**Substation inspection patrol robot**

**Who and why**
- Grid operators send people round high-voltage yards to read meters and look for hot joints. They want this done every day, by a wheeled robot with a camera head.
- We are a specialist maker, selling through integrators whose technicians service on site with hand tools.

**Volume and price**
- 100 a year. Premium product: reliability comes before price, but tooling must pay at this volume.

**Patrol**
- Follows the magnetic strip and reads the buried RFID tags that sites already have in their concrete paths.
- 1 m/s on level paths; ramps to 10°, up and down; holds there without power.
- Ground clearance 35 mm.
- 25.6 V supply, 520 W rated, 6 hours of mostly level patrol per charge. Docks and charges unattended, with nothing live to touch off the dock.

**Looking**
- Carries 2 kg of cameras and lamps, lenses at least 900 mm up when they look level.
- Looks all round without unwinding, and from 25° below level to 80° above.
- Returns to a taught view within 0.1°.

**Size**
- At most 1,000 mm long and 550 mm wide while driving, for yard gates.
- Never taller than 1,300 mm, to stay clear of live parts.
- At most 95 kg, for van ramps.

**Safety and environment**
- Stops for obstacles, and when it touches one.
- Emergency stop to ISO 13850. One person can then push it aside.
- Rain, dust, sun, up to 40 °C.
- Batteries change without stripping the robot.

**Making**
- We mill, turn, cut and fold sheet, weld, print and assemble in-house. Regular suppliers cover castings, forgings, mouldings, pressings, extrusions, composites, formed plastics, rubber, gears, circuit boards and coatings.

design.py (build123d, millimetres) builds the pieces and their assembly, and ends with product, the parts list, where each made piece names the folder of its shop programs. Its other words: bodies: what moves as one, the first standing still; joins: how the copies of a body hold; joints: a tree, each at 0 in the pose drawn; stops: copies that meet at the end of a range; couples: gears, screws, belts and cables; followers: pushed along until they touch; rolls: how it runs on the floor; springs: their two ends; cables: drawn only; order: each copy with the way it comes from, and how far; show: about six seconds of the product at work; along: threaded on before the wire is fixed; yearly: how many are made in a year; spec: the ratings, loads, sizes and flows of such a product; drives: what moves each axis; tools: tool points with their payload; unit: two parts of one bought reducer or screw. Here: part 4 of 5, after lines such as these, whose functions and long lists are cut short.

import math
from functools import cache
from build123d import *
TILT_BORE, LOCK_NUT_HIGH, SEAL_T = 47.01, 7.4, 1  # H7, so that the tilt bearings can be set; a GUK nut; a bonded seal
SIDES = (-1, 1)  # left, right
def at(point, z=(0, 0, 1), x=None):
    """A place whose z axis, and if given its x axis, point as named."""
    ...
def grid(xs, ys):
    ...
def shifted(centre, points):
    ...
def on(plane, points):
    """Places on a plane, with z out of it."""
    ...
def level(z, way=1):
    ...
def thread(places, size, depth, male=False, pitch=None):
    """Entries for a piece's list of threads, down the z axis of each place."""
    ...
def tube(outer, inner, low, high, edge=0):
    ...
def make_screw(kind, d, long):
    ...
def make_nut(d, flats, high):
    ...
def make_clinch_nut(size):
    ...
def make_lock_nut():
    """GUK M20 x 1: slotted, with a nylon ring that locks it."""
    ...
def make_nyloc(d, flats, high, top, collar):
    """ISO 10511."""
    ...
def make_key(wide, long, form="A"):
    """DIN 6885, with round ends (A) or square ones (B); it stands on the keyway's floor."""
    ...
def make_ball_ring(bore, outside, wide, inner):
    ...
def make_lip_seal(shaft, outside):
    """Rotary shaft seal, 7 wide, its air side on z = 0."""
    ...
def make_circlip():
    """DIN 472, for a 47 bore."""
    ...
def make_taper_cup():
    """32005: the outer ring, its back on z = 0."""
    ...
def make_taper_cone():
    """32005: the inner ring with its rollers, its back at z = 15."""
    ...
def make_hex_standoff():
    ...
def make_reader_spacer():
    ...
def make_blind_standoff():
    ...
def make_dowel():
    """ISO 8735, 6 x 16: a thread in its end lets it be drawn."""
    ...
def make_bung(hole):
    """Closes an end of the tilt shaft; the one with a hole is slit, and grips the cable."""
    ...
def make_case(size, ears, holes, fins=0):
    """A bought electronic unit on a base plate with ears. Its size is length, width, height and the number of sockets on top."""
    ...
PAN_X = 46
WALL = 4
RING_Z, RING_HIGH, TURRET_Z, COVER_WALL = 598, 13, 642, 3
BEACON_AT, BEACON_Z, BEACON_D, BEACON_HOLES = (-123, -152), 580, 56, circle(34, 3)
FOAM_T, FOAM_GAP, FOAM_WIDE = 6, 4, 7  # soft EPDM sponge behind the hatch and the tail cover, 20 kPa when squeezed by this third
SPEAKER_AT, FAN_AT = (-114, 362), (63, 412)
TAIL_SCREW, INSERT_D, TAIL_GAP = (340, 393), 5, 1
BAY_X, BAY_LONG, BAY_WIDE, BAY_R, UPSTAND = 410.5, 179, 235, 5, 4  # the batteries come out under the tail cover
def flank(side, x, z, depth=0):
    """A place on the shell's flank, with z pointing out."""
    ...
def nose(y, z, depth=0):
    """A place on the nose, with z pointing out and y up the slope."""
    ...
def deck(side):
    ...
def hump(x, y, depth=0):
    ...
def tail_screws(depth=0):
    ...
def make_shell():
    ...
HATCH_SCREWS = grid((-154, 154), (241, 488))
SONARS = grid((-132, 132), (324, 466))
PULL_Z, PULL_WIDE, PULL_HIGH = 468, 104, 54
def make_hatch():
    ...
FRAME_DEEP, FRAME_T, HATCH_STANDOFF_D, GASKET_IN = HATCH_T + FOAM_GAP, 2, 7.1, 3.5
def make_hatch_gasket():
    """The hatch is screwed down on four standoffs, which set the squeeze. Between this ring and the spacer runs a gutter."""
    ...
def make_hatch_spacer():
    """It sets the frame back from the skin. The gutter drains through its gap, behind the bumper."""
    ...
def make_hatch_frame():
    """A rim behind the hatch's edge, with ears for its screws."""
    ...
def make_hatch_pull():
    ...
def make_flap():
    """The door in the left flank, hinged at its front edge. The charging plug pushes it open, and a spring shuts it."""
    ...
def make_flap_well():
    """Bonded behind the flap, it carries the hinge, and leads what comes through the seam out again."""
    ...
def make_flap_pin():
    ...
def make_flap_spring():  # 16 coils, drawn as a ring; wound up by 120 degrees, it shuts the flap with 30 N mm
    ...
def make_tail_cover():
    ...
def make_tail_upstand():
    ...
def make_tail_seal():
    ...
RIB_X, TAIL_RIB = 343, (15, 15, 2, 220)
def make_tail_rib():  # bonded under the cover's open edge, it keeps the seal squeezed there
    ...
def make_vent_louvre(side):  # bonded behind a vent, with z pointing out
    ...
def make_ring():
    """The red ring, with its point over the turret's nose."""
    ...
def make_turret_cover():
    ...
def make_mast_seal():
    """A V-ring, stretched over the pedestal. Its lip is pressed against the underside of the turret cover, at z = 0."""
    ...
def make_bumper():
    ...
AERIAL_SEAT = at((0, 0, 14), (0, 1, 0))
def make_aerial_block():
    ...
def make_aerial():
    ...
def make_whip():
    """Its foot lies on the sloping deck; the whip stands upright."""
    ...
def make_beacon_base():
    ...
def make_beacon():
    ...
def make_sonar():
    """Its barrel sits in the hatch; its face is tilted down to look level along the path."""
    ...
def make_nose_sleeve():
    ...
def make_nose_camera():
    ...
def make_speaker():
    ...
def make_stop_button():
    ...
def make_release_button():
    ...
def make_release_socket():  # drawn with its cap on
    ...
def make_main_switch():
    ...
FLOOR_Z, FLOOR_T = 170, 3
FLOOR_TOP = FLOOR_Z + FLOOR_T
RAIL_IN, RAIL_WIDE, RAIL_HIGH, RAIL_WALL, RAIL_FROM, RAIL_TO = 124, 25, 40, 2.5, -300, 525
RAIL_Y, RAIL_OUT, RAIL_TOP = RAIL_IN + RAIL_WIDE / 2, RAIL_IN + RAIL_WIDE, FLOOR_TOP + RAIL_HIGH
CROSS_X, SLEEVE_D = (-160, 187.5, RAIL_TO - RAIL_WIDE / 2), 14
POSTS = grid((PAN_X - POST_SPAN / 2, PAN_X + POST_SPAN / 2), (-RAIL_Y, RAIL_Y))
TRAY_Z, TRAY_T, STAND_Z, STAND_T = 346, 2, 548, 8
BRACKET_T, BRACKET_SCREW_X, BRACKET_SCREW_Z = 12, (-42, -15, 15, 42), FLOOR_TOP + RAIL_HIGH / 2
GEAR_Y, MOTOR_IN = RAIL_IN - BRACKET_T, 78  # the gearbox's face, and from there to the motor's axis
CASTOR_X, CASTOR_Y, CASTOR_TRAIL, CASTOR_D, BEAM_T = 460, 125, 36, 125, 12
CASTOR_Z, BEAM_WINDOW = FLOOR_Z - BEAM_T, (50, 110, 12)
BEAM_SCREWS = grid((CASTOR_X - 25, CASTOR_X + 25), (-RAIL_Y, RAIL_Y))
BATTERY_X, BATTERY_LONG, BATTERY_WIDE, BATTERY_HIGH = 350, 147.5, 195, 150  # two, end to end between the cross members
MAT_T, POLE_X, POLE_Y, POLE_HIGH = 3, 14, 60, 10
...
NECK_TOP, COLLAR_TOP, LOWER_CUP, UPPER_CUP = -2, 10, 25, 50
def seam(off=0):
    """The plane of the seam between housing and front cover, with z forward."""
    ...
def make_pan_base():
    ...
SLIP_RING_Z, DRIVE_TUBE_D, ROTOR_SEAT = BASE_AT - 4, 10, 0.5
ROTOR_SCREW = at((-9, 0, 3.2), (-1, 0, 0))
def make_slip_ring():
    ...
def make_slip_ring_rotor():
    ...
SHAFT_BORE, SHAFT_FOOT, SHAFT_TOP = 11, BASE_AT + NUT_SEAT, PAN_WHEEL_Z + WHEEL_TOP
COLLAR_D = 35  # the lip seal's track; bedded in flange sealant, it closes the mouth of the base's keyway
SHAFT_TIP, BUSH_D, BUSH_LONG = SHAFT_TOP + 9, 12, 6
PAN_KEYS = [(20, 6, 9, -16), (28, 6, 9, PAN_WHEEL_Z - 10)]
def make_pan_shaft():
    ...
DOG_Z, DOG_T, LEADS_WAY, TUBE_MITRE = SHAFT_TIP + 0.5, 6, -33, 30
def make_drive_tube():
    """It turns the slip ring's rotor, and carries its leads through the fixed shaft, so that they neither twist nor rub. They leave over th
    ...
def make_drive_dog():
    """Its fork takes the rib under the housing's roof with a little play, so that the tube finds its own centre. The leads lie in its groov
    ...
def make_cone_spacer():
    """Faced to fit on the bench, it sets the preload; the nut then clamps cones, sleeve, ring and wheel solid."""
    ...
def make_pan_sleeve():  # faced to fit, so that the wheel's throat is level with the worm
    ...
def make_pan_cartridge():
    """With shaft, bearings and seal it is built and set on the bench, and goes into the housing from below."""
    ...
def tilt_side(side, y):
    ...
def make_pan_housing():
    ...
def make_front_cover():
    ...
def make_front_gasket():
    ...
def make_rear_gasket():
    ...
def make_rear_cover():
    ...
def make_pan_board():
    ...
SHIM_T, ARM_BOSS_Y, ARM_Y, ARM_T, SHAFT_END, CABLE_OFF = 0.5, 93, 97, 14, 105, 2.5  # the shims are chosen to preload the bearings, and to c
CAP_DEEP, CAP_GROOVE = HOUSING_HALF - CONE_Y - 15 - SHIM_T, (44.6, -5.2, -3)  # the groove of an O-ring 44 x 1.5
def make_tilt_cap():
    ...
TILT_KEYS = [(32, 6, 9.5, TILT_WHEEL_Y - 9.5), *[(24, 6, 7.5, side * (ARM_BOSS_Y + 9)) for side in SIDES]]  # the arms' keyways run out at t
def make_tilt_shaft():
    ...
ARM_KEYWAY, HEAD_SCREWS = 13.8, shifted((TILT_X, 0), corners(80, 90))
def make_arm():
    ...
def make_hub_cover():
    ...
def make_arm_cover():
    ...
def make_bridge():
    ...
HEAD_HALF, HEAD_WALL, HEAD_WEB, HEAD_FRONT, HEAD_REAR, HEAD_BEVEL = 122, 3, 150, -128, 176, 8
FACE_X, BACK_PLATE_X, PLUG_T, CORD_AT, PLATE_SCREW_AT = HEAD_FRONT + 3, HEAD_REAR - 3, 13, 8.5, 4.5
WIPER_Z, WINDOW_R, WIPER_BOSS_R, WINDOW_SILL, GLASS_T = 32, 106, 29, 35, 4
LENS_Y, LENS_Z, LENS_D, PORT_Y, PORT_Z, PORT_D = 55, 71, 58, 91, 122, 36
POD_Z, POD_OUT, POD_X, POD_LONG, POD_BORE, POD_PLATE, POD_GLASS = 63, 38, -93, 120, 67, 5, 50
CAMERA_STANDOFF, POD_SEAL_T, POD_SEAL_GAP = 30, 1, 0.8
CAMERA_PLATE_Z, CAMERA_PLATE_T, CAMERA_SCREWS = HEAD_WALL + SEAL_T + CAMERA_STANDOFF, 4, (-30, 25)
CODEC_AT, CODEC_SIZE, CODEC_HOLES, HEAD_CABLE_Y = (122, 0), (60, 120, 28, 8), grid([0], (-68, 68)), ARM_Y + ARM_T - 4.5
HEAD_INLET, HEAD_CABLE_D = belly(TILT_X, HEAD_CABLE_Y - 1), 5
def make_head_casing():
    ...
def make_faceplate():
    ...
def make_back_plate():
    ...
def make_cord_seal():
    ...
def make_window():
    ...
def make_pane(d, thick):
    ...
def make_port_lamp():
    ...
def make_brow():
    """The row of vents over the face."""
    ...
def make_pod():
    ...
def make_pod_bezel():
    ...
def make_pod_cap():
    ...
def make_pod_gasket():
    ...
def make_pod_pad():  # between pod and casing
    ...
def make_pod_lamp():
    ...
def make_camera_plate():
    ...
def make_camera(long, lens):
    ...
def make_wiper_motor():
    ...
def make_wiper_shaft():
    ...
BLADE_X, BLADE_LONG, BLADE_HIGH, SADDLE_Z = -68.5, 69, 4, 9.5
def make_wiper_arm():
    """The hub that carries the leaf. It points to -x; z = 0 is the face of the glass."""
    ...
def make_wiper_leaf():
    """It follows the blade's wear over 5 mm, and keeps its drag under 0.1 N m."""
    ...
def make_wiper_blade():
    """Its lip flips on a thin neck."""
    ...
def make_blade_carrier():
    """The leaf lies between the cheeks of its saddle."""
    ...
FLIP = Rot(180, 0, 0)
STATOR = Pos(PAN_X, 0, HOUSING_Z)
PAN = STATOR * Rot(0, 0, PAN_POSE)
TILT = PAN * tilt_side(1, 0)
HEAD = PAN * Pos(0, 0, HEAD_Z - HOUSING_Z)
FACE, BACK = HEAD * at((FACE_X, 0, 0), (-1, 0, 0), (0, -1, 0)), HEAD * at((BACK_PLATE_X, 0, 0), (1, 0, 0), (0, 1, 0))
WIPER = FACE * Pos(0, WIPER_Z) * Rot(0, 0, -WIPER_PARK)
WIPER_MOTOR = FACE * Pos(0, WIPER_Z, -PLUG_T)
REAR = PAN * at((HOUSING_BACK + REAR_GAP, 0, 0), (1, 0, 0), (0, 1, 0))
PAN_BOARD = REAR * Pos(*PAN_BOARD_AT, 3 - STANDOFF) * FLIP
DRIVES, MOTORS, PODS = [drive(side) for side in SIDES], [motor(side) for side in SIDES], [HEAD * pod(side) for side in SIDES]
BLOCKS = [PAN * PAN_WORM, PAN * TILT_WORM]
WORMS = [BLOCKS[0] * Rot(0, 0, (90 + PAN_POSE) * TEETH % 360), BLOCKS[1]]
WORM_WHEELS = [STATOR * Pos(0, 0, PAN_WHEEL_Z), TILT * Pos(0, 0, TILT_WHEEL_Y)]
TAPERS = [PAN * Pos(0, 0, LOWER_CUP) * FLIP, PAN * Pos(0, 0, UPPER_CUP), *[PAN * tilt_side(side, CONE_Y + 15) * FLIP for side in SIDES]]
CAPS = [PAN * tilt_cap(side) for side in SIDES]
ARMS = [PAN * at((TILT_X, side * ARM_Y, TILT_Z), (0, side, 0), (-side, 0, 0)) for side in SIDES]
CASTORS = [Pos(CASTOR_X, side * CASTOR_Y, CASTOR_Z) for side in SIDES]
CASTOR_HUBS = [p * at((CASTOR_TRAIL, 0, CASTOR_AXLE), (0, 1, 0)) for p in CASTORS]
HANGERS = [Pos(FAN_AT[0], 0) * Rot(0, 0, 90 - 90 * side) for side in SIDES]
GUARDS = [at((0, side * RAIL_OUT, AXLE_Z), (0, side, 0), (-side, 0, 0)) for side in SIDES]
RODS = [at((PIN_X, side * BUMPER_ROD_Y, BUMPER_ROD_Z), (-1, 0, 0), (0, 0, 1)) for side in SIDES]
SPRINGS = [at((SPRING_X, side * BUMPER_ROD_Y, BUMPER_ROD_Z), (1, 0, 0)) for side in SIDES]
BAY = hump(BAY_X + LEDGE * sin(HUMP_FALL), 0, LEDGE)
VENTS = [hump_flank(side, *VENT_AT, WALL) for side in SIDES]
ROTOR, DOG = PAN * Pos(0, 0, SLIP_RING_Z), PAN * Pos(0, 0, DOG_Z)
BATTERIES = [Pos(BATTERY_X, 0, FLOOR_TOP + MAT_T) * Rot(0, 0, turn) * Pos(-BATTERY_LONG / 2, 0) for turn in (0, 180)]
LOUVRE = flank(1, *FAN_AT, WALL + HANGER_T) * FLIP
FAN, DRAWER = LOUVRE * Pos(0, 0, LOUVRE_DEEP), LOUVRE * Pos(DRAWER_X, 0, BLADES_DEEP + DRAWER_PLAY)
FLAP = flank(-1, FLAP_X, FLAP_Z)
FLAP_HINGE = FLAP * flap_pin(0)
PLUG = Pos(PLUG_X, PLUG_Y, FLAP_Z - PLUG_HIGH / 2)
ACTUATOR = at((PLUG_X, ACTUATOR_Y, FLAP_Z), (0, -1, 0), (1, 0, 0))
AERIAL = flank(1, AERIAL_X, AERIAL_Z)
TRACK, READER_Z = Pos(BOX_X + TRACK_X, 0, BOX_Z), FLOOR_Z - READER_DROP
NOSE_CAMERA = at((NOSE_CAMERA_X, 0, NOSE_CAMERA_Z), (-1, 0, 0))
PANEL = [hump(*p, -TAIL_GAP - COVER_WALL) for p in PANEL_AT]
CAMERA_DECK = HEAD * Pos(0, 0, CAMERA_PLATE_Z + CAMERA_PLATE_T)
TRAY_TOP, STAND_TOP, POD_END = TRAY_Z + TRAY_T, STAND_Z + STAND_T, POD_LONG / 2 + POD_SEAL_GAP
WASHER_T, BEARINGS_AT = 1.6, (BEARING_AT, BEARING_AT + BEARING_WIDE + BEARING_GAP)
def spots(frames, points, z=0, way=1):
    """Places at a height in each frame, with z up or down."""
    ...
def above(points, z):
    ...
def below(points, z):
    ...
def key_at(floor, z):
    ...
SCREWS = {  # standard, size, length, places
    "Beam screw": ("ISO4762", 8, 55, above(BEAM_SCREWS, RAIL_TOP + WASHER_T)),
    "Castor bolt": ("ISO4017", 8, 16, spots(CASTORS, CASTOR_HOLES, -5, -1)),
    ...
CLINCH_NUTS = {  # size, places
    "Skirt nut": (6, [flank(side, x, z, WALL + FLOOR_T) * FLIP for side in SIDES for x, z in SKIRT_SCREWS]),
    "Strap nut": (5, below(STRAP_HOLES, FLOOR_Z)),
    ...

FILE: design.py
FASTENERS = {name: entry[-1] for name, entry in {**SCREWS, **CLINCH_NUTS}.items()}


def copies(piece, places):
    return [place * piece for place in places]


def fasteners(name):
    return copies(make_screw(*SCREWS[name][:3]) if name in SCREWS else make_clinch_nut(CLINCH_NUTS[name][0]), FASTENERS[name])


if __name__ == "__main__":
    assembly = Compound(children=[
        make_floor(),  # Floor pan-1
        *copies(make_rail(), above(grid([0], (-RAIL_Y, RAIL_Y)), BRACKET_SCREW_Z)),  # Frame rail
        *copies(make_sleeve(RAIL_WIDE), [at((x, side * RAIL_IN, BRACKET_SCREW_Z), (0, side, 0)) for side in SIDES for x in BRACKET_SCREW_X]),  # Short sleeve
        *copies(make_sleeve(RAIL_HIGH), above(sorted(POSTS + BEAM_SCREWS, key=lambda p: p[1]), FLOOR_TOP)),  # Long sleeve
        *copies(make_cross_member(), [Pos(x, 0, BRACKET_SCREW_Z) * Rot(0, 0, 90) for x in CROSS_X]),  # Cross member
        Pos(DECK_X, 0, RAIL_TOP) * make_front_deck(),  # Front deck-1
        Pos(CASTOR_X, 0, CASTOR_Z) * make_castor_beam(),  # Castor beam-1
        *copies(make_wheel_guard(), GUARDS),  # Wheel guard
        *copies(make_wheel_arch(), GUARDS),  # Wheel arch
        *copies(make_arch_seal(), [p * ARCH_EDGE for p in GUARDS]),  # Arch seal
        *copies(make_lower_post(), above(POSTS, RAIL_TOP)),  # Lower post
        *copies(make_upper_post(), above(POSTS, TRAY_TOP)),  # Upper post
        make_tray(),  # Tray-1

        Pos(PAN_X, 0, STAND_Z) * make_stand_plate(),  # Stand plate-1
        *copies(make_hanger(), HANGERS),  # Hanger
        Pos(PAN_X, 0, STAND_TOP) * make_pedestal(),  # Pedestal-1
        Pos(PAN_X, 0, BASE_Z + 6) * Pos(*BASE_DOWEL) * make_dowel(),  # Base dowel-1
        Pos(PAN_X, 0, TURRET_Z - COVER_WALL) * make_mast_seal(),  # Mast seal-1
        *copies(tube(16, 8.4, 0, WASHER_T), [*above(BEAM_SCREWS, RAIL_TOP), *below(POSTS, FLOOR_Z), *above(shifted((PAN_X, 0), BASE_BOLTS), BASE_Z + 16)]),  # Washer
        *copies(make_nyloc(8, 13, 6.8, 9.2, 12.2), above(shifted((PAN_X, 0), BASE_BOLTS), BASE_Z + 16 + WASHER_T)),  # Base nut
        *copies(make_castor_plate(), CASTORS),  # Castor plate
        *copies(make_castor_fork(), CASTORS),  # Castor fork
        *copies(make_castor_wheel(), CASTOR_HUBS),  # Castor wheel
        *copies(make_castor_cap(), [p for hub in CASTOR_HUBS for way in SIDES for p in spots([hub], [(0, 0)], 29 * way, way)]),  # Castor cap
        # wheel drives
        *copies(make_drive_bracket(), DRIVES),  # Drive bracket
        *copies(make_gearbox(), DRIVES),  # Gearbox case
        *copies(make_gearbox_output(), DRIVES),  # Gearbox output
        *copies(make_gearbox_input(), MOTORS),  # Gearbox input
        *copies(make_servo_motor(), MOTORS),  # Servo stator
        *copies(make_servo_rotor(), MOTORS),  # Servo rotor
        *copies(make_servo_brake(), MOTORS),  # Servo brake
        *copies(make_servo_encoder(), MOTORS),  # Servo encoder
        *copies(make_key(5, KEY_LONG, "B"), [p * key_at(STUB_FLOOR, z + KEY_LONG / 2) for p in DRIVES for z in (COUPLING_AT, AXLE_AT)]),  # Coupling key
        *copies(make_coupling(), [p * Pos(0, 0, COUPLING_AT) for p in DRIVES]),  # Coupling
        *copies(make_axle(), [p * Pos(0, 0, AXLE_AT) for p in DRIVES]),  # Axle
        *copies(make_axle_housing(), [p * Pos(0, 0, BRACKET_T) for p in DRIVES]),  # Axle housing
        *copies(make_ball_ring(20, 47, BEARING_WIDE, True), [p * Pos(0, 0, z) for p in DRIVES for z in BEARINGS_AT]),  # Axle bearing inner ring
        *copies(make_ball_ring(20, 47, BEARING_WIDE, False), [p * Pos(0, 0, z) for p in DRIVES for z in BEARINGS_AT]),  # Axle bearing outer ring
        *copies(make_bearing_spacer(), [p * Pos(0, 0, BEARING_AT + BEARING_WIDE) for p in DRIVES]),  # Bearing spacer
        *copies(make_circlip(), [p * Pos(0, 0, HUB_AT + 0.05) for p in DRIVES]),  # Circlip
        *copies(make_lip_seal(30, 47), [p * Pos(0, 0, SEAL_AT + 7) * FLIP for p in DRIVES]),  # Lip seal
        *copies(make_key(6, KEY_LONG, "B"), [p * key_at(HUB_FLOOR, AXLE_AT + AXLE_LONG - KEY_LONG / 2) for p in DRIVES]),  # Hub key
        *copies(make_hub(), [p * Pos(0, 0, HUB_AT) for p in DRIVES]),  # Hub
        *copies(tube(24, 8.4, 0, 2), [p * Pos(0, 0, RIM_AT) for p in DRIVES]),  # Hub washer
        *copies(make_rim(), [p * Pos(0, 0, RIM_AT) for p in DRIVES]),  # Rim
        *copies(make_rim_ring(), [p * Pos(0, 0, RIM_AT + BEAD_IN - 3) for p in DRIVES]),  # Rim ring
        *copies(make_tyre(), [p * Pos(0, 0, RIM_AT + (BEAD_IN + BEAD_OUT) / 2) for p in DRIVES]),  # Tyre
        *copies(make_floor_seal(), [Pos(0, 0, FLOOR_TOP) * Rot(0, 0, turn) for turn in (0, 180)]),  # Floor seal
        # supply, electronics and sensors
        Pos(BATTERY_X, 0, FLOOR_TOP) * make_battery_mat(),  # Battery mat-1
        *copies(make_battery_pad(), [at((x + way * RAIL_WIDE / 2, 0, BRACKET_SCREW_Z), (way, 0, 0), (0, 1, 0)) for x, way in zip(CROSS_X[1:], (1, -1))]),  # Battery pad
        *copies(make_battery(), BATTERIES),  # Battery
        BATTERIES[1] * Pos(POLE_X, -POLE_Y, BATTERY_HIGH + POLE_HIGH) * make_battery_fuse(),  # Battery fuse-1
        Pos(BATTERY_X, 0, FLOOR_TOP) * make_battery_strap(),  # Battery strap-1
        *copies(make_strap_cushion(), above(grid([BATTERY_X], (-CUSHION_Y, CUSHION_Y)), FLOOR_TOP + STRAP_HIGH)),  # Strap cushion
        *copies(make_case(SERVO_SIZE, 10, SERVO_HOLES, 6), above(SERVO_AT, FLOOR_TOP)),  # Servo drive
        Pos(DIN_X, 0, DECK_TOP) * make_din_rail(),  # DIN rail-1
        din_unit("Fuse holder"),  # Fuse holder-1
        din_unit("Charge diode"),  # Charge diode-1
        din_unit("Stop relay"),  # Stop relay-1
        din_unit("Contactor"),  # Contactor-1
        din_unit("Terminal block"),  # Terminal block-1
        din_unit("Fuse block"),  # Fuse block-1
        din_unit("Converter 24 V"),  # Converter 24 V-1
        din_unit("Converter 12 V"),  # Converter 12 V-1
        din_unit("Converter 5 V"),  # Converter 5 V-1
        Pos(*COMPUTER_AT, TRAY_TOP) * make_case(COMPUTER_SIZE, 14, COMPUTER_HOLES, 14),  # Computer-1
        Pos(*RADIO_AT, TRAY_TOP) * make_case(RADIO_SIZE, 12, RADIO_HOLES),  # Radio-1
        Pos(*BOARD_AT, TRAY_Z + STANDOFF) * make_controller_board(),  # Controller board-1
        *copies(tube(4.2, 3, 0, STANDOFF), above(shifted(BOARD_AT, BOARD_HOLES), TRAY_Z)),  # Board standoff
        Pos(*FLOOR_GROMMET, FLOOR_Z) * make_grommet(GROMMET_HOLE, FLOOR_T),  # Floor grommet-1
        *copies(make_grommet(26, TRAY_T), above(TRAY_GROMMETS, TRAY_Z)),  # Tray grommet
        LOUVRE * make_fan_louvre(),  # Fan louvre-1
        DRAWER * make_filter_drawer(),  # Filter drawer-1
        DRAWER * make_filter_mat(),  # Filter mat-1
        FAN * make_fan(),  # Fan-1
        FAN * Pos(0, 0, 25) * make_fan_guard(),  # Fan guard-1
        *copies(make_nyloc(4, 7, 3.2, 5, 6.6), spots([FAN], FAN_HOLES, 25 + FAN_GUARD_T)),  # Fan nut
        *copies(make_reader_spacer(), above(READER_FEET, FLOOR_Z)),  # Reader spacer
        Pos(READER_X, 0, READER_Z) * make_tag_reader(),  # Tag reader-1
        Pos(BOX_X, 0, FLOOR_Z) * make_sensor_cradle(),  # Sensor cradle-1
        *copies(make_sensor_shield(), [shield(side) for side in SIDES]),  # Sensor shield
        TRACK * make_track_sensor(),  # Track sensor-1
        # bumper and charging plug
        make_bumper(),  # Bumper-1
        BAR * make_bumper_bar(),  # Bumper bar-1
        *copies(make_bumper_guide(), [guide(side) for side in SIDES]),  # Bumper guide
        *copies(make_bumper_rod(), RODS),  # Bumper rod
        *copies(make_bumper_pin(), [p * at((-PIN_LONG / 2, 0, 0), (1, 0, 0)) for p in RODS]),  # Bumper pin
        *copies(tube(20, GUIDE_BORE, -SPRING_SEAT_T, 0), SPRINGS),  # Seat washer
        *copies(make_bumper_spring(), SPRINGS),  # Bumper spring
        *copies(make_switch_plate(), [Pos(0, 0, (GUIDE_HIGH + SWITCH_PLATE_T) / 2) * guide(side) for side in SIDES]),  # Switch plate
        *copies(make_proximity_switch(), below(BUMPER_SWITCHES, GUIDE_TOP)),  # Bumper switch
        *copies(make_nut(8, 13, 4), above(BUMPER_SWITCHES, GUIDE_TOP + SWITCH_PLATE_T)),  # Switch nut
        Pos(PLUG_X, SLIDE_Y, DECK_TOP) * make_slide_rail(),  # Slide rail-1
        Pos(PLUG_X, CARRIAGE_Y, DECK_TOP) * make_carriage(),  # Slide carriage-1
        PLUG * make_charging_plug(),  # Charging plug-1
        *copies(make_contact(), [PLUG * seat for seat in CONTACTS]),  # Charging contact
        ACTUATOR * make_actuator_case(),  # Actuator case-1
        ACTUATOR * make_actuator_rod(),  # Actuator rod-1
        FLAP * make_flap(),  # Flap-1
        FLAP * make_flap_well(),  # Flap well-1
        FLAP_HINGE * make_flap_pin(),  # Flap pin-1
        FLAP_HINGE * make_flap_spring(),  # Flap spring-1
        # shell and its fittings
        make_shell(),  # Shell-1
        *copies(tube(12, 6.4, 0, WASHER_T), [p * FLIP for p in FASTENERS["Shell screw"] + FASTENERS["Bumper screw"]]),  # Cover washer
        make_hatch(),  # Hatch-1
        make_hatch_gasket(),  # Hatch gasket-1
        make_hatch_spacer(),  # Hatch spacer-1
        make_hatch_frame(),  # Hatch frame-1
        *copies(tube(HATCH_STANDOFF_D, 5, 0, FRAME_T + FOAM_GAP), [nose(y, z, FRAME_DEEP + FRAME_T) for y, z in HATCH_SCREWS]),  # Hatch standoff
        nose(0, PULL_Z) * make_hatch_pull(),  # Hatch pull-1
        *copies(make_sonar(), [nose(y, z) for y, z in SONARS]),  # Sonar
        make_tail_cover(),  # Tail cover-1
        *copies(tube(INSERT_D, 4, -WALL - TAIL_GAP, 0), tail_screws(-TAIL_GAP)),  # Tail insert
        hump(RIB_X, 0, -TAIL_GAP) * Rot(0, 180, 0) * make_tail_rib(),  # Tail rib-1
        BAY * make_tail_upstand(),  # Tail upstand-1
        BAY * Pos(0, 0, UPSTAND) * make_tail_seal(),  # Tail seal-1
        VENTS[0] * make_vent_louvre(-1),  # Left vent louvre-1
        VENTS[1] * make_vent_louvre(1),  # Right vent louvre-1
        PANEL[0] * make_stop_button(),  # Stop button-1
        PANEL[1] * make_main_switch(),  # Main switch-1
        PANEL[2] * make_release_button(),  # Release button-1
        PANEL[3] * make_release_socket(),  # Release socket-1
        *copies(make_nut(22, 27, 5), spots(PANEL, [(0, 0)], -COVER_WALL, -1)),  # Panel nut
        make_ring(),  # Red ring-1
        make_turret_cover(),  # Turret cover-1
        Pos(*BEACON_AT, BEACON_Z) * make_beacon_base(),  # Beacon base-1
        Pos(*BEACON_AT, BEACON_Z) * make_beacon(),  # Beacon-1
        *copies(make_whip(), [deck(side) for side in SIDES]),  # Whip aerial
        *copies(make_nut(10, 16, 5), spots([deck(side) for side in SIDES], [(0, 0)], -WALL, -1)),  # Whip nut
        AERIAL * make_aerial_block(),  # Aerial block-1
        AERIAL * AERIAL_SEAT * make_aerial(),  # Side aerial-1
        NOSE_CAMERA * make_nose_sleeve(),  # Nose sleeve-1
        NOSE_CAMERA * make_nose_camera(),  # Nose camera-1
        flank(-1, *SPEAKER_AT, WALL) * FLIP * make_speaker(),  # Speaker-1
        # pan-tilt unit
        Pos(PAN_X, 0, BASE_Z) * make_pan_base(),  # Pan base-1
        STATOR * Pos(0, 0, SLIP_RING_Z) * make_slip_ring(),  # Slip ring-1
        ROTOR * make_slip_ring_rotor(),  # Slip ring rotor-1
        PAN * Rot(0, 0, LEADS_WAY) * make_drive_tube(),  # Drive tube-1
        STATOR * Pos(0, 0, SHAFT_TIP) * tube(BUSH_D, DRIVE_TUBE_D + 0.1, -BUSH_LONG, 0),  # Tube bush-1
        DOG * make_drive_dog(),  # Drive dog-1
        STATOR * make_pan_shaft(),  # Pan shaft-1
        STATOR * key_at(*PAN_KEYS[0][2:]) * make_key(6, PAN_KEYS[0][0]),  # Base key-1
        STATOR * key_at(*PAN_KEYS[1][2:]) * make_key(6, PAN_KEYS[1][0]),  # Pan key-1
        *copies(make_lock_nut(), [STATOR * Pos(0, 0, SHAFT_FOOT) * FLIP, STATOR * Pos(0, 0, SHAFT_TOP)]),  # Lock nut
        STATOR * Pos(0, 0, LOWER_CUP) * make_cone_spacer(),  # Cone spacer-1
        STATOR * Pos(0, 0, UPPER_CUP + 15) * make_pan_sleeve(),  # Pan sleeve-1
        PAN * make_pan_cartridge(),  # Pan cartridge-1
        PAN * Pos(0, 0, 0.5) * make_lip_seal(COLLAR_D, 47),  # Pan lip seal-1
        *copies(make_taper_cup(), TAPERS),  # Taper bearing outer ring
        *copies(make_taper_cone(), TAPERS),  # Taper bearing inner ring
        PAN * make_pan_housing(),  # Pan housing-1
        PAN * Location(seam()) * make_front_gasket(),  # Front gasket-1
        PAN * make_front_cover(),  # Front cover-1
        REAR * Pos(0, 0, -REAR_GAP) * make_rear_gasket(),  # Rear gasket-1
        REAR * make_rear_cover(),  # Rear cover-1
        *copies(tube(9, 4.3, 0, NYLON_T), spots([REAR], REAR_SCREWS, 3)),  # Sealing washer
        *copies(make_blind_standoff(), spots([REAR], shifted(PAN_BOARD_AT, PAN_BOARD_HOLES), 3, -1)),  # Blind standoff
        PAN_BOARD * make_pan_board(),  # Pan board-1
        *copies(make_worm_block(), BLOCKS),  # Worm block
        *copies(make_dowel(), [block * p * Pos(0, 0, HOUSING_WALL) for block in BLOCKS for p in BLOCK_DOWELS]),  # Block dowel
        *copies(tube(10, 5.7, 0, SEAL_T), [*[p * FLIP for p in FASTENERS["Block screw"]], *spots([HEAD], HEAD_SCREWS, HEAD_WALL), *[nose(y, z) for y, z in HATCH_SCREWS]]),  # Bonded seal
        BLOCKS[0] * make_stepper(PAN_STEPPER),  # Pan stepper stator-1
        WORMS[0] * make_stepper_rotor(PAN_STEPPER),  # Pan stepper rotor-1
        BLOCKS[1] * make_stepper(TILT_STEPPER, TILT_BRAKE),  # Tilt stepper stator-1
        WORMS[1] * make_stepper_rotor(TILT_STEPPER),  # Tilt stepper rotor-1
        *copies(make_worm(), WORMS),  # Worm
        *copies(make_worm_spacer(), [p * Pos(0, 0, 1.6) for p in BLOCKS]),  # Worm spacer
        *copies(make_ball_ring(15, 24, 5, True), [p * Pos(0, 0, 4) for p in BLOCKS]),  # Near bearing inner ring
        *copies(make_ball_ring(15, 24, 5, False), [p * Pos(0, 0, 4) for p in BLOCKS]),  # Near bearing outer ring
        *copies(make_ball_ring(8, 24, 8, True), [p * Pos(0, 0, FAR_BEARING) for p in BLOCKS]),  # Far bearing inner ring
        *copies(make_ball_ring(8, 24, 8, False), [p * Pos(0, 0, FAR_BEARING) for p in BLOCKS]),  # Far bearing outer ring
        WORM_WHEELS[0] * make_worm_wheel(PAN_HUB),  # Worm wheel-1
        WORM_WHEELS[0] * make_encoder_ring(PAN_HUB),  # Encoder ring-1
        WORM_WHEELS[1] * make_worm_wheel(TILT_HUB),  # Tilt worm wheel-1
        WORM_WHEELS[1] * make_tilt_encoder_ring(),  # Tilt encoder ring-1
        *copies(make_encoder_reader(), BLOCKS),  # Encoder reader
        TILT * make_tilt_shaft(),  # Tilt shaft-1
        TILT * key_at(*TILT_KEYS[0][2:]) * make_key(6, TILT_KEYS[0][0]),  # Tilt key-1
        PAN * tilt_side(-1, SHAFT_END - 2) * make_bung(0),  # Shaft bung-1
        PAN * tilt_side(1, ARM_BOSS_Y + 2) * make_bung(HEAD_CABLE_D),  # Cable bung-1
        *copies(tube(47, 37, 0, SHIM_T), spots(CAPS, [(0, 0)], -CAP_DEEP, -1)),  # Tilt shim
        *copies(make_tilt_cap(), CAPS),  # Tilt cap
        *copies(Torus(22.75, 0.75), spots(CAPS, [(0, 0)], sum(CAP_GROOVE[1:]) / 2)),  # Cap seal
        *copies(make_lip_seal(25, 40), spots(CAPS, [(0, 0)], 3, -1)),  # Tilt seal
        *copies(make_dowel(), spots(CAPS, [(STOP_R, 0)], STOP_OUT)),  # Stop pin
        *copies(make_key(6, 18, "B"), [TILT * key_at(*key[2:]) for key in TILT_KEYS[1:]]),  # Arm key
        *copies(make_arm(), ARMS),  # Arm
        *copies(make_hub_cover(), spots(ARMS, [(0, 0)], ARM_T)),  # Hub cover
        *copies(make_arm_cover(), spots(ARMS, [(0, 0)], ARM_T)),  # Arm cover
        HEAD * Pos(TILT_X, 0) * make_bridge(),  # Bridge-1
        # head
        HEAD * make_head_casing(),  # Head casing-1
        HEAD * HEAD_INLET * FLIP * make_grommet(9, HEAD_WALL, 2),  # Head grommet-1
        FACE * make_faceplate(),  # Faceplate-1
        BACK * make_back_plate(),  # Back plate-1
        *copies(make_cord_seal(), [FACE, BACK]),  # Cord seal
        FACE * make_brow(),  # Brow-1
        FACE * make_window(),  # Window-1
        FACE * Pos(-LENS_Y, LENS_Z) * make_pane(LENS_D, GLASS_T),  # Camera pane-1
        FACE * Pos(LENS_Y, LENS_Z) * make_pane(LENS_D, GLASS_T),  # Thermal pane-1
        *copies(make_port_lamp(), spots([FACE], grid((-PORT_Y, PORT_Y), [PORT_Z]))),  # Port lamp
        HEAD * Pos(0, 0, CAMERA_PLATE_Z) * make_camera_plate(),  # Camera plate-1
        *copies(make_hex_standoff(), spots([HEAD], HEAD_SCREWS, HEAD_WALL + SEAL_T)),  # Camera standoff
        CAMERA_DECK * Pos(0, LENS_Y) * make_camera(120, 52),  # Zoom camera-1
        CAMERA_DECK * Pos(0, -LENS_Y) * make_camera(90, 50),  # Thermal imager-1
        CAMERA_DECK * Pos(*CODEC_AT) * make_case(CODEC_SIZE, 14, CODEC_HOLES),  # Video server-1
        WIPER_MOTOR * make_wiper_motor(),  # Wiper motor case-1
        WIPER * Pos(0, 0, -PLUG_T) * make_wiper_shaft(),  # Wiper motor shaft-1
        WIPER_MOTOR * Pos(0, 0, 1) * Torus(3.75, 0.75),  # Wiper seal-1
        WIPER * make_wiper_arm(),  # Wiper arm-1
        WIPER * make_wiper_leaf(),  # Wiper leaf-1
        WIPER * make_blade_carrier(),  # Blade carrier-1
        WIPER * make_wiper_blade(),  # Wiper blade-1
        *copies(make_pod(), PODS),  # Pod
        *copies(make_pod_pad(), [HEAD * at((0, side * HEAD_HALF, POD_Z), (0, side, 0), (1, 0, 0)) for side in SIDES]),  # Pod pad
        *copies(make_pod_gasket(), [p for place in PODS for way in SIDES for p in spots([place], [(0, 0)], way * POD_LONG / 2, way)]),  # Pod gasket
        *copies(make_pod_bezel(), spots(PODS, [(0, 0)], POD_END)),  # Pod bezel
        *copies(make_pod_cap(), spots(PODS, [(0, 0)], -POD_END, -1)),  # Pod cap
        *copies(make_pod_lamp(), spots(PODS, [(POD_OUT, 0)], POD_LONG / 2)),  # Pod lamp
        *copies(make_pane(POD_GLASS, POD_PLATE), spots(PODS, [(POD_OUT, 0)], POD_END + POD_PLATE)),  # Pod pane
        # screws and clinch nuts
        *fasteners("Beam screw"),  # Beam screw
        *fasteners("Castor bolt"),  # Castor bolt
        *fasteners("Post screw"),  # Post screw
        *fasteners("Stand screw"),  # Stand screw
        *fasteners("Pedestal screw"),  # Pedestal screw
        *fasteners("Base stud"),  # Base stud
        *fasteners("Hanger screw"),  # Hanger screw
        *fasteners("Shell screw"),  # Shell screw
        *fasteners("Hatch screw"),  # Hatch screw
        *fasteners("Tail screw"),  # Tail screw
        *fasteners("Ring screw"),  # Ring screw
        *fasteners("Beacon screw"),  # Beacon screw
        *fasteners("Aerial screw"),  # Aerial screw
        *fasteners("Strap screw"),  # Strap screw

        *fasteners("Servo drive screw"),  # Servo drive screw
        *fasteners("Tag reader screw"),  # Tag reader screw
        *fasteners("Shield screw"),  # Shield screw
        *fasteners("Cradle screw"),  # Cradle screw
        *fasteners("Track sensor screw"),  # Track sensor screw
        *fasteners("Guide screw"),  # Guide screw
        *fasteners("Bumper screw"),  # Bumper screw
        *fasteners("DIN rail screw"),  # DIN rail screw
        *fasteners("Slide screw"),  # Slide screw
        *fasteners("Plug screw"),  # Plug screw
        *fasteners("Contact screw"),  # Contact screw
        *fasteners("Actuator screw"),  # Actuator screw
        *fasteners("Tray unit screw"),  # Tray unit screw
        *fasteners("Controller screw"),  # Controller screw
        *fasteners("Fan screw"),  # Fan screw
        *fasteners("Bracket screw"),  # Bracket screw
        *fasteners("Gearbox screw"),  # Gearbox screw
        *fasteners("Coupling screw"),  # Coupling screw
        *fasteners("Motor screw"),  # Motor screw
        *fasteners("Axle housing screw"),  # Axle housing screw
        *fasteners("Hub screw"),  # Hub screw
        *fasteners("Wheel bolt"),  # Wheel bolt
        *fasteners("Rim screw"),  # Rim screw
        *fasteners("Slip ring screw"),  # Slip ring screw
        *fasteners("Tube screw"),  # Tube screw
        *fasteners("Cartridge screw"),  # Cartridge screw
        *fasteners("Stepper screw"),  # Stepper screw
        *fasteners("Worm screw"),  # Worm screw
        *fasteners("Encoder screw"),  # Encoder screw
        *fasteners("Encoder hub screw"),  # Encoder hub screw
        *fasteners("Block screw"),  # Block screw
        *fasteners("Cap screw"),  # Cap screw
        *fasteners("Front cover screw"),  # Front cover screw
        *fasteners("Rear cover screw"),  # Rear cover screw
        *fasteners("Pan board screw"),  # Pan board screw
        *fasteners("Arm clamp screw"),  # Arm clamp screw
        *fasteners("Arm screw"),  # Arm screw
        *fasteners("Hub cover screw"),  # Hub cover screw
        *fasteners("Arm cover screw"),  # Arm cover screw
        *fasteners("Head screw"),  # Head screw
        *fasteners("Camera plate screw"),  # Camera plate screw
        *fasteners("Camera screw"),  # Camera screw
        *fasteners("Codec screw"),  # Codec screw
        *fasteners("Plate screw"),  # Plate screw
        *fasteners("Pod screw"),  # Pod screw
        *fasteners("Pod plug screw"),  # Pod plug screw
        *fasteners("Bezel screw"),  # Bezel screw
        *fasteners("Wiper motor screw"),  # Wiper motor screw
        *fasteners("Wiper arm screw"),  # Wiper arm screw
        *fasteners("Leaf screw"),  # Leaf screw
        *fasteners("Skirt nut"),  # Skirt nut
        *fasteners("Strap nut"),  # Strap nut
        *fasteners("Floor nut"),  # Floor nut
        *fasteners("Box nut"),  # Box nut
        *fasteners("Guide nut"),  # Guide nut
        *fasteners("Bumper nut"),  # Bumper nut
        *fasteners("Tray flange nut"),  # Tray flange nut
        *fasteners("Tray nut"),  # Tray nut
        *fasteners("Hanger nut"),  # Hanger nut
    ])


# ---------------------------------------------------------------- the product
def names(text):
    """'Hub-1, Rail*2, Key-3..4' as the names of copies; a fastener's name stands for all of its copies."""
    out = []
    for item in text.split(", "):
        name, _, count = item.partition("*")
        first, _, last = name.partition("..")
        if last:
            piece, _, start = first.rpartition("-")
            out += [f"{piece}-{k}" for k in range(int(start), int(last) + 1)]
        elif count or name in FASTENERS:
            out += [f"{name}-{k + 1}" for k in range(int(count) if count else len(FASTENERS[name]))]
        else:
            out.append(name if name.rpartition("-")[2].isdigit() else name + "-1")
    return out


def share(name, k, parts=2):
    """The k-th share of a fastener's copies."""
    count = len(FASTENERS[name]) // parts
    return f"{name}-{count * (k - 1) + 1}..{count * k}"


def point(frame, *p):
    return [round(v, 3) for v in (frame * Pos(*p)).position]


def toward(frame, *p):
    return [round(v, 5) for v in (frame * Pos(*p)).position - frame.position]


def put(text, way=(0, 0, 1), travel=60, frame=Pos()):
    return {"put": [text] if text[0] == "@" else names(text), "from": toward(frame, *way), "travel": travel}


def steer(text, frame, *moves):
    return {"put": [text] if text[0] == "@" else names(text), "path": [toward(frame, *m) for m in moves]}


def fasten(text):
    """Steps for screws or clinch nuts, each along its own axis."""
    steps = {}
    for copy in names(text):
        name, _, k = copy.rpartition("-")
        way = tuple(toward(FASTENERS[name][int(k) - 1], 0, 0, 1))
        steps.setdefault((name, way), {"put": [], "from": list(way), "travel": SCREWS[name][2] + 1 if name in SCREWS else 6})["put"].append(copy)
    return list(steps.values())


def group(name, first, *steps):
    return {"group": name, "steps": [{"put": [first] if first[0] == "@" else names(first)}, *steps]}


def joined(kind, text, base):
    """Joins each copy to the one base, or in equal shares to several."""
    some, bases = names(text), names(base)
    return [[copy, bases[k * len(bases) // len(some)], kind] for k, copy in enumerate(some)]


def made(name, material, finish, **more):
    return {name: {"folder": name.lower().replace(" ", "_"), "material": material, "finish": finish, **more}}


def bought(name, what, finish, grams, material=None, **more):
    return {name: {"bought": what, "finish": finish, "grams": grams, **({"material": material} if material else {}), **more}}


def hinge(name, on_, frame, **more):
    return {"name": name, "type": "hinge", "on": on_, "moves": name, "at": point(frame, 0, 0, 0), "axis": toward(frame, 0, 0, 1), **more}


X, Y, Z, NX, NY, NZ = (1, 0, 0), (0, 1, 0), (0, 0, 1), (-1, 0, 0), (0, -1, 0), (0, 0, -1)
WHITE, ALUMINIUM, SHEET = "white paint", "aluminium 6061-T6", "aluminium 5052-H32"
GEARBOX = "right-angle planetary gearbox, size 60, 36:1, 40 N m"
SERVO = "brushless servo motor 24 V 200 W 3000 rpm 0.64 N m, flange 60, with spring brake 0.4 N m, 6 W, and 2500 line encoder"
CASTOR = "swivel plate castor 125 mm, polyurethane tread, 100 kg, with cowl cut back by 11.5"
SLIDE, ACTUATOR_NAME = "miniature profile rail with carriage, size 15, 150 long", "linear actuator 24 V 8 W, 100 N, stroke 100, with limit switches"
WIPER_NAME, TAPER = "gear motor 24 V 3 W, 25 mm, 20 rpm, 0.5 N m, with absolute position sensor", "taper roller bearing 32005, 25 x 47 x 15"
STEPPERS = ["stepper motor NEMA 23, 41 long, shaft 8, 24 V 2 A, 0.55 N m", "stepper motor NEMA 23, 64 long, shaft 8, 24 V 2.8 A, 1.5 N m, with spring brake 1 N m, 36 long, 6 W"]
NEAR, FAR = "angular contact ball bearing 71802, 15 x 24 x 5", "angular contact ball bearing 728, 8 x 24 x 8"
ENCODER, WORM_WHEEL = "absolute magnetic ring encoder 5 V, 17 bit", "throated worm wheel, module 1.25, 64 teeth, one start, right hand, CuSn12Ni, with keyway"
SLIP_RING, BEACON = "capsule slip ring 24 V, 6 x 5 A and Ethernet, with flange and a rotor hub for a 10 tube", "LED beacon 24 V 2 W, green, with sealing base"
BLADE = "wiper blade, 69 long, flip lip on a steel carrier with M3 saddle"
SIDE_NAMES = {1: "left", 2: "right"}

PIECES = {
    **made("Shell", "ASA", WHITE), **made("Hatch", SHEET, WHITE), **made("Tail cover", "ASA", WHITE), **made("Turret cover", "ASA", WHITE), **made("Bumper", "ASA", WHITE),
    **made("Hatch gasket", "foam", "dark grey foam"), **made("Hatch frame", SHEET, "aluminium"), **made("Hatch pull", "PA12", WHITE), **made("Flap", "PA12", WHITE),
    **made("Hatch spacer", "ASA", "white plastic"), **made("Tail upstand", "ASA", "white plastic"), **made("Tail seal", "foam", "dark grey foam"), **made("Tail rib", "aluminium 6063-T6", "aluminium"),
    **made("Left vent louvre", "PA12", "dark grey plastic"), **made("Right vent louvre", "PA12", "dark grey plastic"), **made("Fan louvre", "PA12", "grey plastic"), **made("Filter drawer", "PA12", "grey plastic"),
    **made("Flap well", "PA12", "grey plastic"), **made("Flap pin", "stainless steel 304", "stainless steel"), **made("Floor seal", "rubber EPDM", "black rubber"),
    **made("Red ring", "PA12", "#9c1620 paint"), **made("Aerial block", ALUMINIUM, WHITE), **made("Nose sleeve", ALUMINIUM, WHITE),
    **made("Floor pan", SHEET, "grey paint"), **made("Frame rail", ALUMINIUM, "grey paint"), **made("Cross member", ALUMINIUM, "grey paint"), **made("Front deck", SHEET, "grey paint"),
    **made("Short sleeve", ALUMINIUM, "grey paint"), **made("Long sleeve", ALUMINIUM, "grey paint"), **made("Castor beam", ALUMINIUM, "aluminium"), **made("Lower post", ALUMINIUM, "aluminium"),
    **made("Wheel guard", SHEET, "dark grey paint"), **made("Wheel arch", SHEET, "dark grey paint"),
    **made("Upper post", ALUMINIUM, "aluminium", threads=thread([Pos(0, 0, -3)], 8, 12, True) + thread([Pos(0, 0, UPPER_POST)], 8, 16)),
    **made("Tray", SHEET, "aluminium"), **made("Stand plate", ALUMINIUM, "aluminium"), **made("Hanger", SHEET, "aluminium"), **made("Pedestal", ALUMINIUM, WHITE, threads=thread(on(level(PEDESTAL_HIGH), BASE_BOLTS) + on(level(0, -1), PEDESTAL_FOOT), 8, 14)),
    **made("Drive bracket", ALUMINIUM, "aluminium"), **made("Coupling", "steel C45", "zinc steel"), **made("Axle", "steel C45", "zinc steel"), **made("Axle housing", ALUMINIUM, "aluminium"),
    **made("Bearing spacer", "mild steel S235", "steel"), **made("Hub", "steel C45", "zinc steel"), **made("Rim", "aluminium A356", WHITE), **made("Rim ring", SHEET, WHITE),
    **made("Battery mat", "rubber EPDM", "black rubber"), **made("Battery strap", SHEET, "aluminium"), **made("Sensor cradle", SHEET, WHITE), **made("Sensor shield", SHEET, WHITE),
    **made("Controller board", "FR4", "green"), **made("Pan board", "FR4", "green"),
    **made("Bumper bar", "aluminium 6063-T6", "aluminium"), **made("Bumper guide", "acetal (POM)", "black plastic"), **made("Bumper rod", "stainless steel 303", "stainless steel"),
    **made("Switch plate", "stainless steel 304", "stainless steel", threads=thread(on(level(SWITCH_PLATE_T / 2), [SWITCH_AT]), 8, SWITCH_PLATE_T, pitch=1)),
    **made("Drive tube", "stainless steel 304", "stainless steel"), **made("Drive dog", ALUMINIUM, "aluminium"), **made("Wiper leaf", "stainless spring steel 301", "stainless steel", flexible=True),
    **made("Bumper spring", "stainless steel 304", "stainless steel"), **made("Charging plug", "PA6", "black plastic"), **made("Charging contact", "copper", "copper"),
    **made("Pan base", ALUMINIUM, WHITE), **made("Pan shaft", "stainless steel 303", "stainless steel"), **made("Pan sleeve", "stainless steel 304", "stainless steel"),
    **made("Cone spacer", "stainless steel 304", "stainless steel"), **made("Pan cartridge", ALUMINIUM, "aluminium"), **made("Pan housing", "aluminium A356", WHITE), **made("Front cover", "aluminium A356", WHITE), **made("Rear cover", SHEET, WHITE),
    **made("Front gasket", "rubber EPDM", "grey rubber"), **made("Rear gasket", "foam", "grey foam"), **made("Worm block", ALUMINIUM, "aluminium"),
    **made("Worm", "case-hardening steel 16MnCr5", "steel"), **made("Worm spacer", ALUMINIUM, "aluminium"),
    **made("Tilt shaft", "stainless steel 303", "stainless steel"), **made("Tilt cap", ALUMINIUM, WHITE), **made("Arm", ALUMINIUM, WHITE), **made("Hub cover", SHEET, WHITE),
    **made("Arm cover", SHEET, WHITE), **made("Bridge", ALUMINIUM, WHITE), **made("Head casing", "aluminium 6063-T6", WHITE), **made("Faceplate", ALUMINIUM, WHITE),
    **made("Back plate", ALUMINIUM, WHITE), **made("Brow", SHEET, WHITE), **made("Camera plate", SHEET, "aluminium"), **made("Wiper arm", ALUMINIUM, WHITE),
    **made("Pod", "aluminium 6063-T6", WHITE), **made("Pod bezel", SHEET, WHITE), **made("Pod cap", SHEET, WHITE), **made("Pod gasket", "rubber EPDM", "grey rubber"), **made("Pod pad", "rubber EPDM", "grey rubber"),
    **{name: {"bought": f"{kind} {'' if kind == 'TAPPING' else 'M'}{d}x{long}", "finish": "stainless steel"} for name, (kind, d, long, _) in SCREWS.items()},
    **{name: {"bought": f"CLINCH M{size}"} for name, (size, _) in CLINCH_NUTS.items()},
    **{name: {"bought": what} for name, what in {"Washer": "ISO7089 M8", "Cover washer": "ISO7089 M6", "Base nut": "ISO7040 M8", "Fan nut": "ISO10511 M4", "Sealing washer": "NYLON M4", "Switch nut": "ISO4035 M8x1", "Whip nut": "ISO4035 M10", "Tail insert": "INSERT M4x5",
                                                 "Board standoff": "STANDOFF M3x8", "Hatch standoff": "STANDOFF M5x6", "Bumper pin": "ISO2338 5x12", "Wiper seal": "ORING 6x1.5", "Cap seal": "ORING 44x1.5", "Axle bearing inner ring": "BEARING 6204", "Axle bearing outer ring": "BEARING 6204"}.items()},
    **bought("Near bearing inner ring", NEAR, "ground steel", 3, "bearing steel 100Cr6"), **bought("Near bearing outer ring", NEAR, "ground steel", 5, "bearing steel 100Cr6"),
    **bought("Far bearing inner ring", FAR, "ground steel", 6, "bearing steel 100Cr6"), **bought("Far bearing outer ring", FAR, "ground steel", 12, "bearing steel 100Cr6"),
    **bought("Tilt shim", "shim ring DIN 988 37 x 47 x 0.5", "steel", 3, "spring steel"),
    **{name: {"bought": "pull dowel ISO 8735, 6 m6 x 16", "finish": "stainless steel", "grams": 3, "material": "stainless steel 420"} for name in ("Block dowel", "Base dowel", "Stop pin")},
    **bought("Worm wheel", f"{WORM_WHEEL}, bore {PAN_HUB}", "bronze", 520, "phosphor bronze"), **bought("Tilt worm wheel", f"{WORM_WHEEL}, bore {TILT_HUB}", "bronze", 515, "phosphor bronze"),
    **bought("Seat washer", "support washer DIN 988 S 14 x 20 x 1.5", "stainless steel", 2, "stainless steel 304"), **bought("Tube bush", "plain bush 10 x 12 x 6, plastic, dry running", "grey plastic", 0.3, "acetal (POM)"),
    **bought("Arch seal", "clip-on edge seal for 1.5 sheet, with a 10 sponge bulb, 440 long", "black rubber", 40, "rubber EPDM"),
    **bought("Strap cushion", "self-adhesive EPDM sponge 66 x 18 x 8, firm, 100 kPa", "dark grey foam", 2, "foam"),
    **bought("Mast seal", "V-ring seal VA for a 122 shaft", "black rubber", 13, "rubber NBR"), **bought("Flap spring", "torsion spring, wire 0.8, 5.4 coil, 16 turns", "stainless steel", 1, "stainless spring steel 301"),
    **bought("Bonded seal", "bonded seal M5, 5.7 x 10 x 1", "stainless steel", 0.4, "stainless steel 304"),
    **bought("Shaft bung", "rubber bung for an 11 bore", "black rubber", 1, "rubber EPDM"), **bought("Cable bung", "slit rubber bung for an 11 bore and a 5 mm cable", "black rubber", 1, "rubber EPDM"),
    **bought("Blind standoff", "blind clinch standoff M3, 8 long", "zinc steel", 0.7, "steel", threads=thread([Pos(0, 0, STANDOFF)], 3, 4)),
    **bought("Taper bearing outer ring", TAPER, "ground steel", 36, "bearing steel 100Cr6"), **bought("Taper bearing inner ring", TAPER, "ground steel", 74, "bearing steel 100Cr6"),
    **bought("Lip seal", "rotary shaft seal 30 x 47 x 7", "black rubber", 11, "rubber NBR"), **bought("Tilt seal", "rotary shaft seal 25 x 40 x 7", "black rubber", 8, "rubber NBR"),
    **bought("Pan lip seal", f"rotary shaft seal {COLLAR_D} x 47 x 7", "black rubber", 9, "rubber NBR"),
    **bought("Cord seal", "sealing cord 2 mm, joined to a ring", "black rubber", 3, "rubber EPDM"),
    **bought("Circlip", "internal circlip DIN 472 47 x 1.75", "blackened steel", 6, "spring steel", flexible=True),
    **bought("Coupling key", "parallel key DIN 6885 B 5 x 5 x 20", "steel", 4, "steel C45"), **bought("Hub key", "parallel key DIN 6885 B 6 x 6 x 20", "steel", 6, "steel C45"),
    **bought("Base key", "parallel key DIN 6885 A 6 x 6 x 20", "steel", 5, "steel C45"), **bought("Arm key", "parallel key DIN 6885 B 6 x 6 x 18", "steel", 5, "steel C45"),
    **bought("Pan key", "parallel key DIN 6885 A 6 x 6 x 28", "steel", 8, "steel C45"), **bought("Tilt key", "parallel key DIN 6885 A 6 x 6 x 32", "steel", 9, "steel C45"),
    **bought("Hub washer", "large washer ISO 7093 M8", "stainless steel", 6, "stainless steel 304"),
    **bought("Lock nut", "self-locking shaft nut GUK M20 x 1", "zinc steel", 21, "steel C45", threads=thread([Pos(0, 0, LOCK_NUT_HIGH)], 20, LOCK_NUT_HIGH, pitch=1)),
    **bought("Panel nut", "panel nut M22 x 1.5", "black plastic", 3, "PA6", threads=thread([Pos(0, 0, 5)], 22, 5, pitch=1.5)),
    **bought("Camera standoff", "brass spacer M5 x 30, tapped at both ends", "brass", 11, "brass", threads=thread([Pos(0, 0, CAMERA_STANDOFF), FLIP], 5, 12)),
    **bought("Reader spacer", "nylon spacer M4 x 40, male and female", "black plastic", 3, "PA6", threads=thread([Pos(0, 0, 8)], 4, 8, True) + thread([Pos(0, 0, -READER_DROP) * FLIP], 4, 10)),
    **{name: {"bought": f"cable grommet, hole {hole}, panel {panel}", "material": "rubber EPDM", "finish": "black rubber", "flexible": True}
       for name, hole, panel in (("Floor grommet", GROMMET_HOLE, FLOOR_T), ("Tray grommet", 26, TRAY_T), ("Head grommet", 9, HEAD_WALL))},
    **bought("Castor plate", CASTOR, "zinc steel", 520, "steel"), **bought("Castor fork", CASTOR, "#143c9c plastic", 525), **bought("Castor wheel", CASTOR, "#1a2030 rubber", 420), **bought("Castor cap", CASTOR, "#2c9ce0 plastic", 8),
    **bought("Tyre", "puncture-proof block-tread tyre 260 x 76", "black rubber", 1900, "rubber"),
    **bought("Gearbox case", GEARBOX, "black paint", 1580, threads=thread([at((MOTOR_UP, 0, -MOTOR_IN), X, Y) * Pos(*p) for p in GEAR_HOLES], 5, 12) + thread(on(level(0), GEAR_HOLES), 5, 8)),
    **bought("Gearbox output", GEARBOX, "steel", 195, "steel"), **bought("Gearbox input", GEARBOX, "steel", 120, "steel"),
    **bought("Servo stator", SERVO, "black paint", 780), **bought("Servo rotor", SERVO, "steel", 300), **bought("Servo brake", SERVO, "black paint", 400), **bought("Servo encoder", SERVO, "black plastic", 70),
    **bought("Battery", "LiFePO4 battery pack 12.8 V 60 Ah with handle, protection board, thermistor and RS485", "#24508c plastic", 8000, threads=thread([Pos(POLE_X, -POLE_Y, BATTERY_HIGH + POLE_HIGH)], 8, 12)),
    **bought("Battery fuse", "battery terminal fuse 58 V 40 A, with M8 bolt and cover", "red plastic", 45, threads=thread([Pos()], 8, 10, True)),
    **bought("Battery pad", "self-adhesive rubber strip 25 x 2, 160 long", "black rubber", 9, "rubber EPDM"),
    **bought("Servo drive", "servo drive 24 V, 12 A rated, 30 A peak, RS485, with quick-stop and limit inputs, ramp on power failure, braking resistor and 24 V brake output", "black paint", 420),
    **bought("DIN rail", "DIN rail 35 x 7.5, 280 long", "zinc steel", 92, "steel"), **bought("Fuse holder", "DIN rail fuse holder with two fuses 16 A and a minus terminal", "light grey plastic", 130),
    **bought("Contactor", "DIN rail DC contactor, two poles, 24 V 63 A, coil 2.4 W", "grey plastic", 240), **bought("Terminal block", "DIN rail distribution block 2 x 8 ways, 80 A", "grey plastic", 160),
    **bought("Charge diode", "DIN rail ideal diode module 24 V 20 A, with fuse 15 A", "grey plastic", 90), **bought("Fuse block", "DIN rail fuse terminals, three, with fuses 5 A, 3.15 A and 6.3 A, and a minus terminal", "grey plastic", 70),
    **bought("Stop relay", "DIN rail safety relay 24 V 2 W, with undelayed contacts 6 A, and others with off-delay 1 s", "yellow plastic", 150),
    **bought("Converter 24 V", "DIN rail DC-DC converter 24 V 60 W, isolated", "dark grey plastic", 216), **bought("Converter 12 V", "DIN rail DC-DC converter 12 V 15 W, isolated", "dark grey plastic", 68),
    **bought("Converter 5 V", "DIN rail DC-DC converter 5 V 15 W, isolated", "dark grey plastic", 68),
    **bought("Computer", "fanless industrial computer 24 V 30 W, wide input, six serial ports, with amplifier", "dark grey paint", 2100), **bought("Radio", "wireless bridge 12 V 6 W, three aerial sockets", "light grey paint", 280),
    **bought("Filter mat", "filter mat G3, 106 x 85 x 6", "dark grey foam", 2, "foam"),
    **bought("Fan", "fan 120 x 25, 24 V 3 W", "black plastic", 150), **bought("Fan guard", "finger guard, 120 square", "zinc steel", 30, "steel"), **bought("Tag reader", "RFID tag reader 12 V 2 W, RS232, potted", "black plastic", 260),
    **bought("Track sensor", "magnetic track sensor bar 12 V 1 W, RS485, potted", "black plastic", 320, threads=thread(on(level(0), BAR_SCREWS), 4, 9)),
    **bought("Bumper switch", "inductive proximity switch M8, 2 mm on all metals, 24 V 0.2 A, PNP, normally open", "stainless steel", 14, threads=thread([Pos()], 8, 24, True, 1)),
    **bought("Slide rail", SLIDE, "ground steel", 150, "steel"), **bought("Slide carriage", SLIDE, "ground steel", 60, "steel", threads=thread(on(level(16), CARRIAGE_HOLES), 3, 4)),
    **bought("Actuator case", ACTUATOR_NAME, "aluminium", 400), **bought("Actuator rod", ACTUATOR_NAME, "stainless steel", 70, threads=thread([Pos(0, 0, ROD_REACH + 10)], 6, 10, True)),
    **bought("Sonar", "ultrasonic distance sensor 5 V 0.2 W, 3 m, 60 degree cone, sealed", "white plastic", 22, "ABS"),
    **bought("Stop button", "emergency stop button 22 mm, 24 V 3 A, latching, normally closed", "red plastic", 60, threads=thread([Pos()], 22, 14, True, 1.5)),
    **bought("Release socket", "two-pole socket 22 mm, 24 V 5 A, sealed, with cap", "black plastic", 30, threads=thread([Pos()], 22, 14, True, 1.5)),
    **bought("Release button", "push button 22 mm, 24 V 3 A, momentary, shrouded, sealed", "blue plastic", 30, threads=thread([Pos()], 22, 14, True, 1.5)),
    **bought("Main switch", "rotary main switch 22 mm, 32 V 63 A", "black plastic", 90, threads=thread([Pos()], 22, 14, True, 1.5)),
    **bought("Beacon", BEACON, "#a4cc80 plastic", 40), **bought("Beacon base", BEACON, "dark grey plastic", 40, threads=thread(on(level(0, -1), BEACON_HOLES), 4, 8)),
    **bought("Whip aerial", "whip aerial 2.4 GHz with sloped sealing foot, M10 stud", "black plastic", 60, threads=thread([Pos()], 10, 13, True, 1.5)),
    **bought("Side aerial", "rod aerial 433 MHz with coaxial lead through its M10 stud", "black plastic", 45, threads=thread([Pos()], 10, 9, True, 1.5)),
    **bought("Nose camera", "bullet camera, USB, 5 V 1.5 W, sealed", "#101418 plastic", 70, "aluminium"), **bought("Speaker", "speaker 8 ohm 5 W with microphone, waterproof", "black plastic", 140, "ABS"),
    **bought("Slip ring", SLIP_RING, "black plastic", 50), **bought("Slip ring rotor", SLIP_RING, "aluminium", 20, threads=thread([ROTOR_SCREW], 3, 4)),
    **bought("Pan stepper stator", STEPPERS[0], "black paint", 370), **bought("Pan stepper rotor", STEPPERS[0], "steel", 100, "steel"),
    **bought("Tilt stepper stator", STEPPERS[1], "black paint", 930), **bought("Tilt stepper rotor", STEPPERS[1], "steel", 190, "steel"),
    **bought("Encoder ring", f"{ENCODER}: ring, bore {PAN_HUB}", "blackened steel", 85, "steel"),
    **bought("Tilt encoder ring", f"{ENCODER}: ring, bore {TILT_HUB}, with tapped hub", "blackened steel", 80, "steel", threads=thread([ENCODER_HUB_SCREW], 3, 4.5)),
    **bought("Encoder reader", f"{ENCODER}: reader", "black plastic", 18),
    **bought("Window", "tinted glass window 4 mm, cut to shape", "#14181e plastic", 100, "glass"), **bought("Camera pane", "coated glass window 58 x 4", "#2a3c5c plastic", 26, "glass"),
    **bought("Thermal pane", "germanium window 58 x 4, coated", "#3c4c78 plastic", 56, "glass"), **bought("Pod pane", "tinted glass window 50 x 5", "#34383a plastic", 24, "glass"),
    **bought("Port lamp", "infrared LED lamp 12 V 3 W, 36 mm", "#3a3e42 plastic", 35, "aluminium"), **bought("Pod lamp", "LED spot lamp 12 V 6 W with reflector and heat sink", "#505458 paint", 130, "aluminium"),
    **bought("Zoom camera", "30x zoom camera 12 V 5 W", "black paint", 650, threads=thread(on(level(0, -1), grid(CAMERA_SCREWS, [0])), 4, 7)),
    **bought("Thermal imager", "thermal imager 640 x 480, 12 V 4 W", "dark grey paint", 520, threads=thread(on(level(0, -1), grid(CAMERA_SCREWS, [0])), 4, 7)),
    **bought("Video server", "video server 24 V 6 W with 12 V 3 A for cameras and lamps, and through terminals", "aluminium", 260),
    **bought("Wiper motor case", WIPER_NAME, "steel", 90, threads=thread(on(level(0), grid((-8.5, 8.5), [0])), 3, 5)), **bought("Wiper motor shaft", WIPER_NAME, "stainless steel", 10, "steel"),
    **bought("Wiper blade", BLADE, "black rubber", 1, "rubber EPDM"), **bought("Blade carrier", BLADE, "stainless steel", 8, "stainless steel 304", threads=thread([Pos(BLADE_X, 0, SADDLE_Z)], 3, SADDLE_Z - BLADE_HIGH)),
}
PIECES["Lower post"]["threads"] = thread([Pos(0, 0, LOWER_POST), FLIP], 8, 18)

BODIES = {"frame": names("Floor pan")}
for k, side in SIDE_NAMES.items():
    pair = f"-{2 * k - 1}..{2 * k}"
    BODIES[f"{side} wheel"] = names(f"Tyre-{k}, Rim-{k}, Rim ring-{k}, Hub-{k}, Hub washer-{k}, Hub screw-{k}, Hub key-{k}, Axle-{k}, Coupling-{k}, Gearbox output-{k}, Bearing spacer-{k}, Coupling key{pair}, "
                                    f"Axle bearing inner ring{pair}, {share('Coupling screw', k)}, {share('Wheel bolt', k)}, {share('Rim screw', k)}")
    BODIES[f"{side} rotor"] = names(f"Servo rotor-{k}, Gearbox input-{k}")
    BODIES[f"{side} castor"] = names(f"Castor fork-{k}, Castor cap{pair}")
    BODIES[f"{side} castor wheel"] = names(f"Castor wheel-{k}")
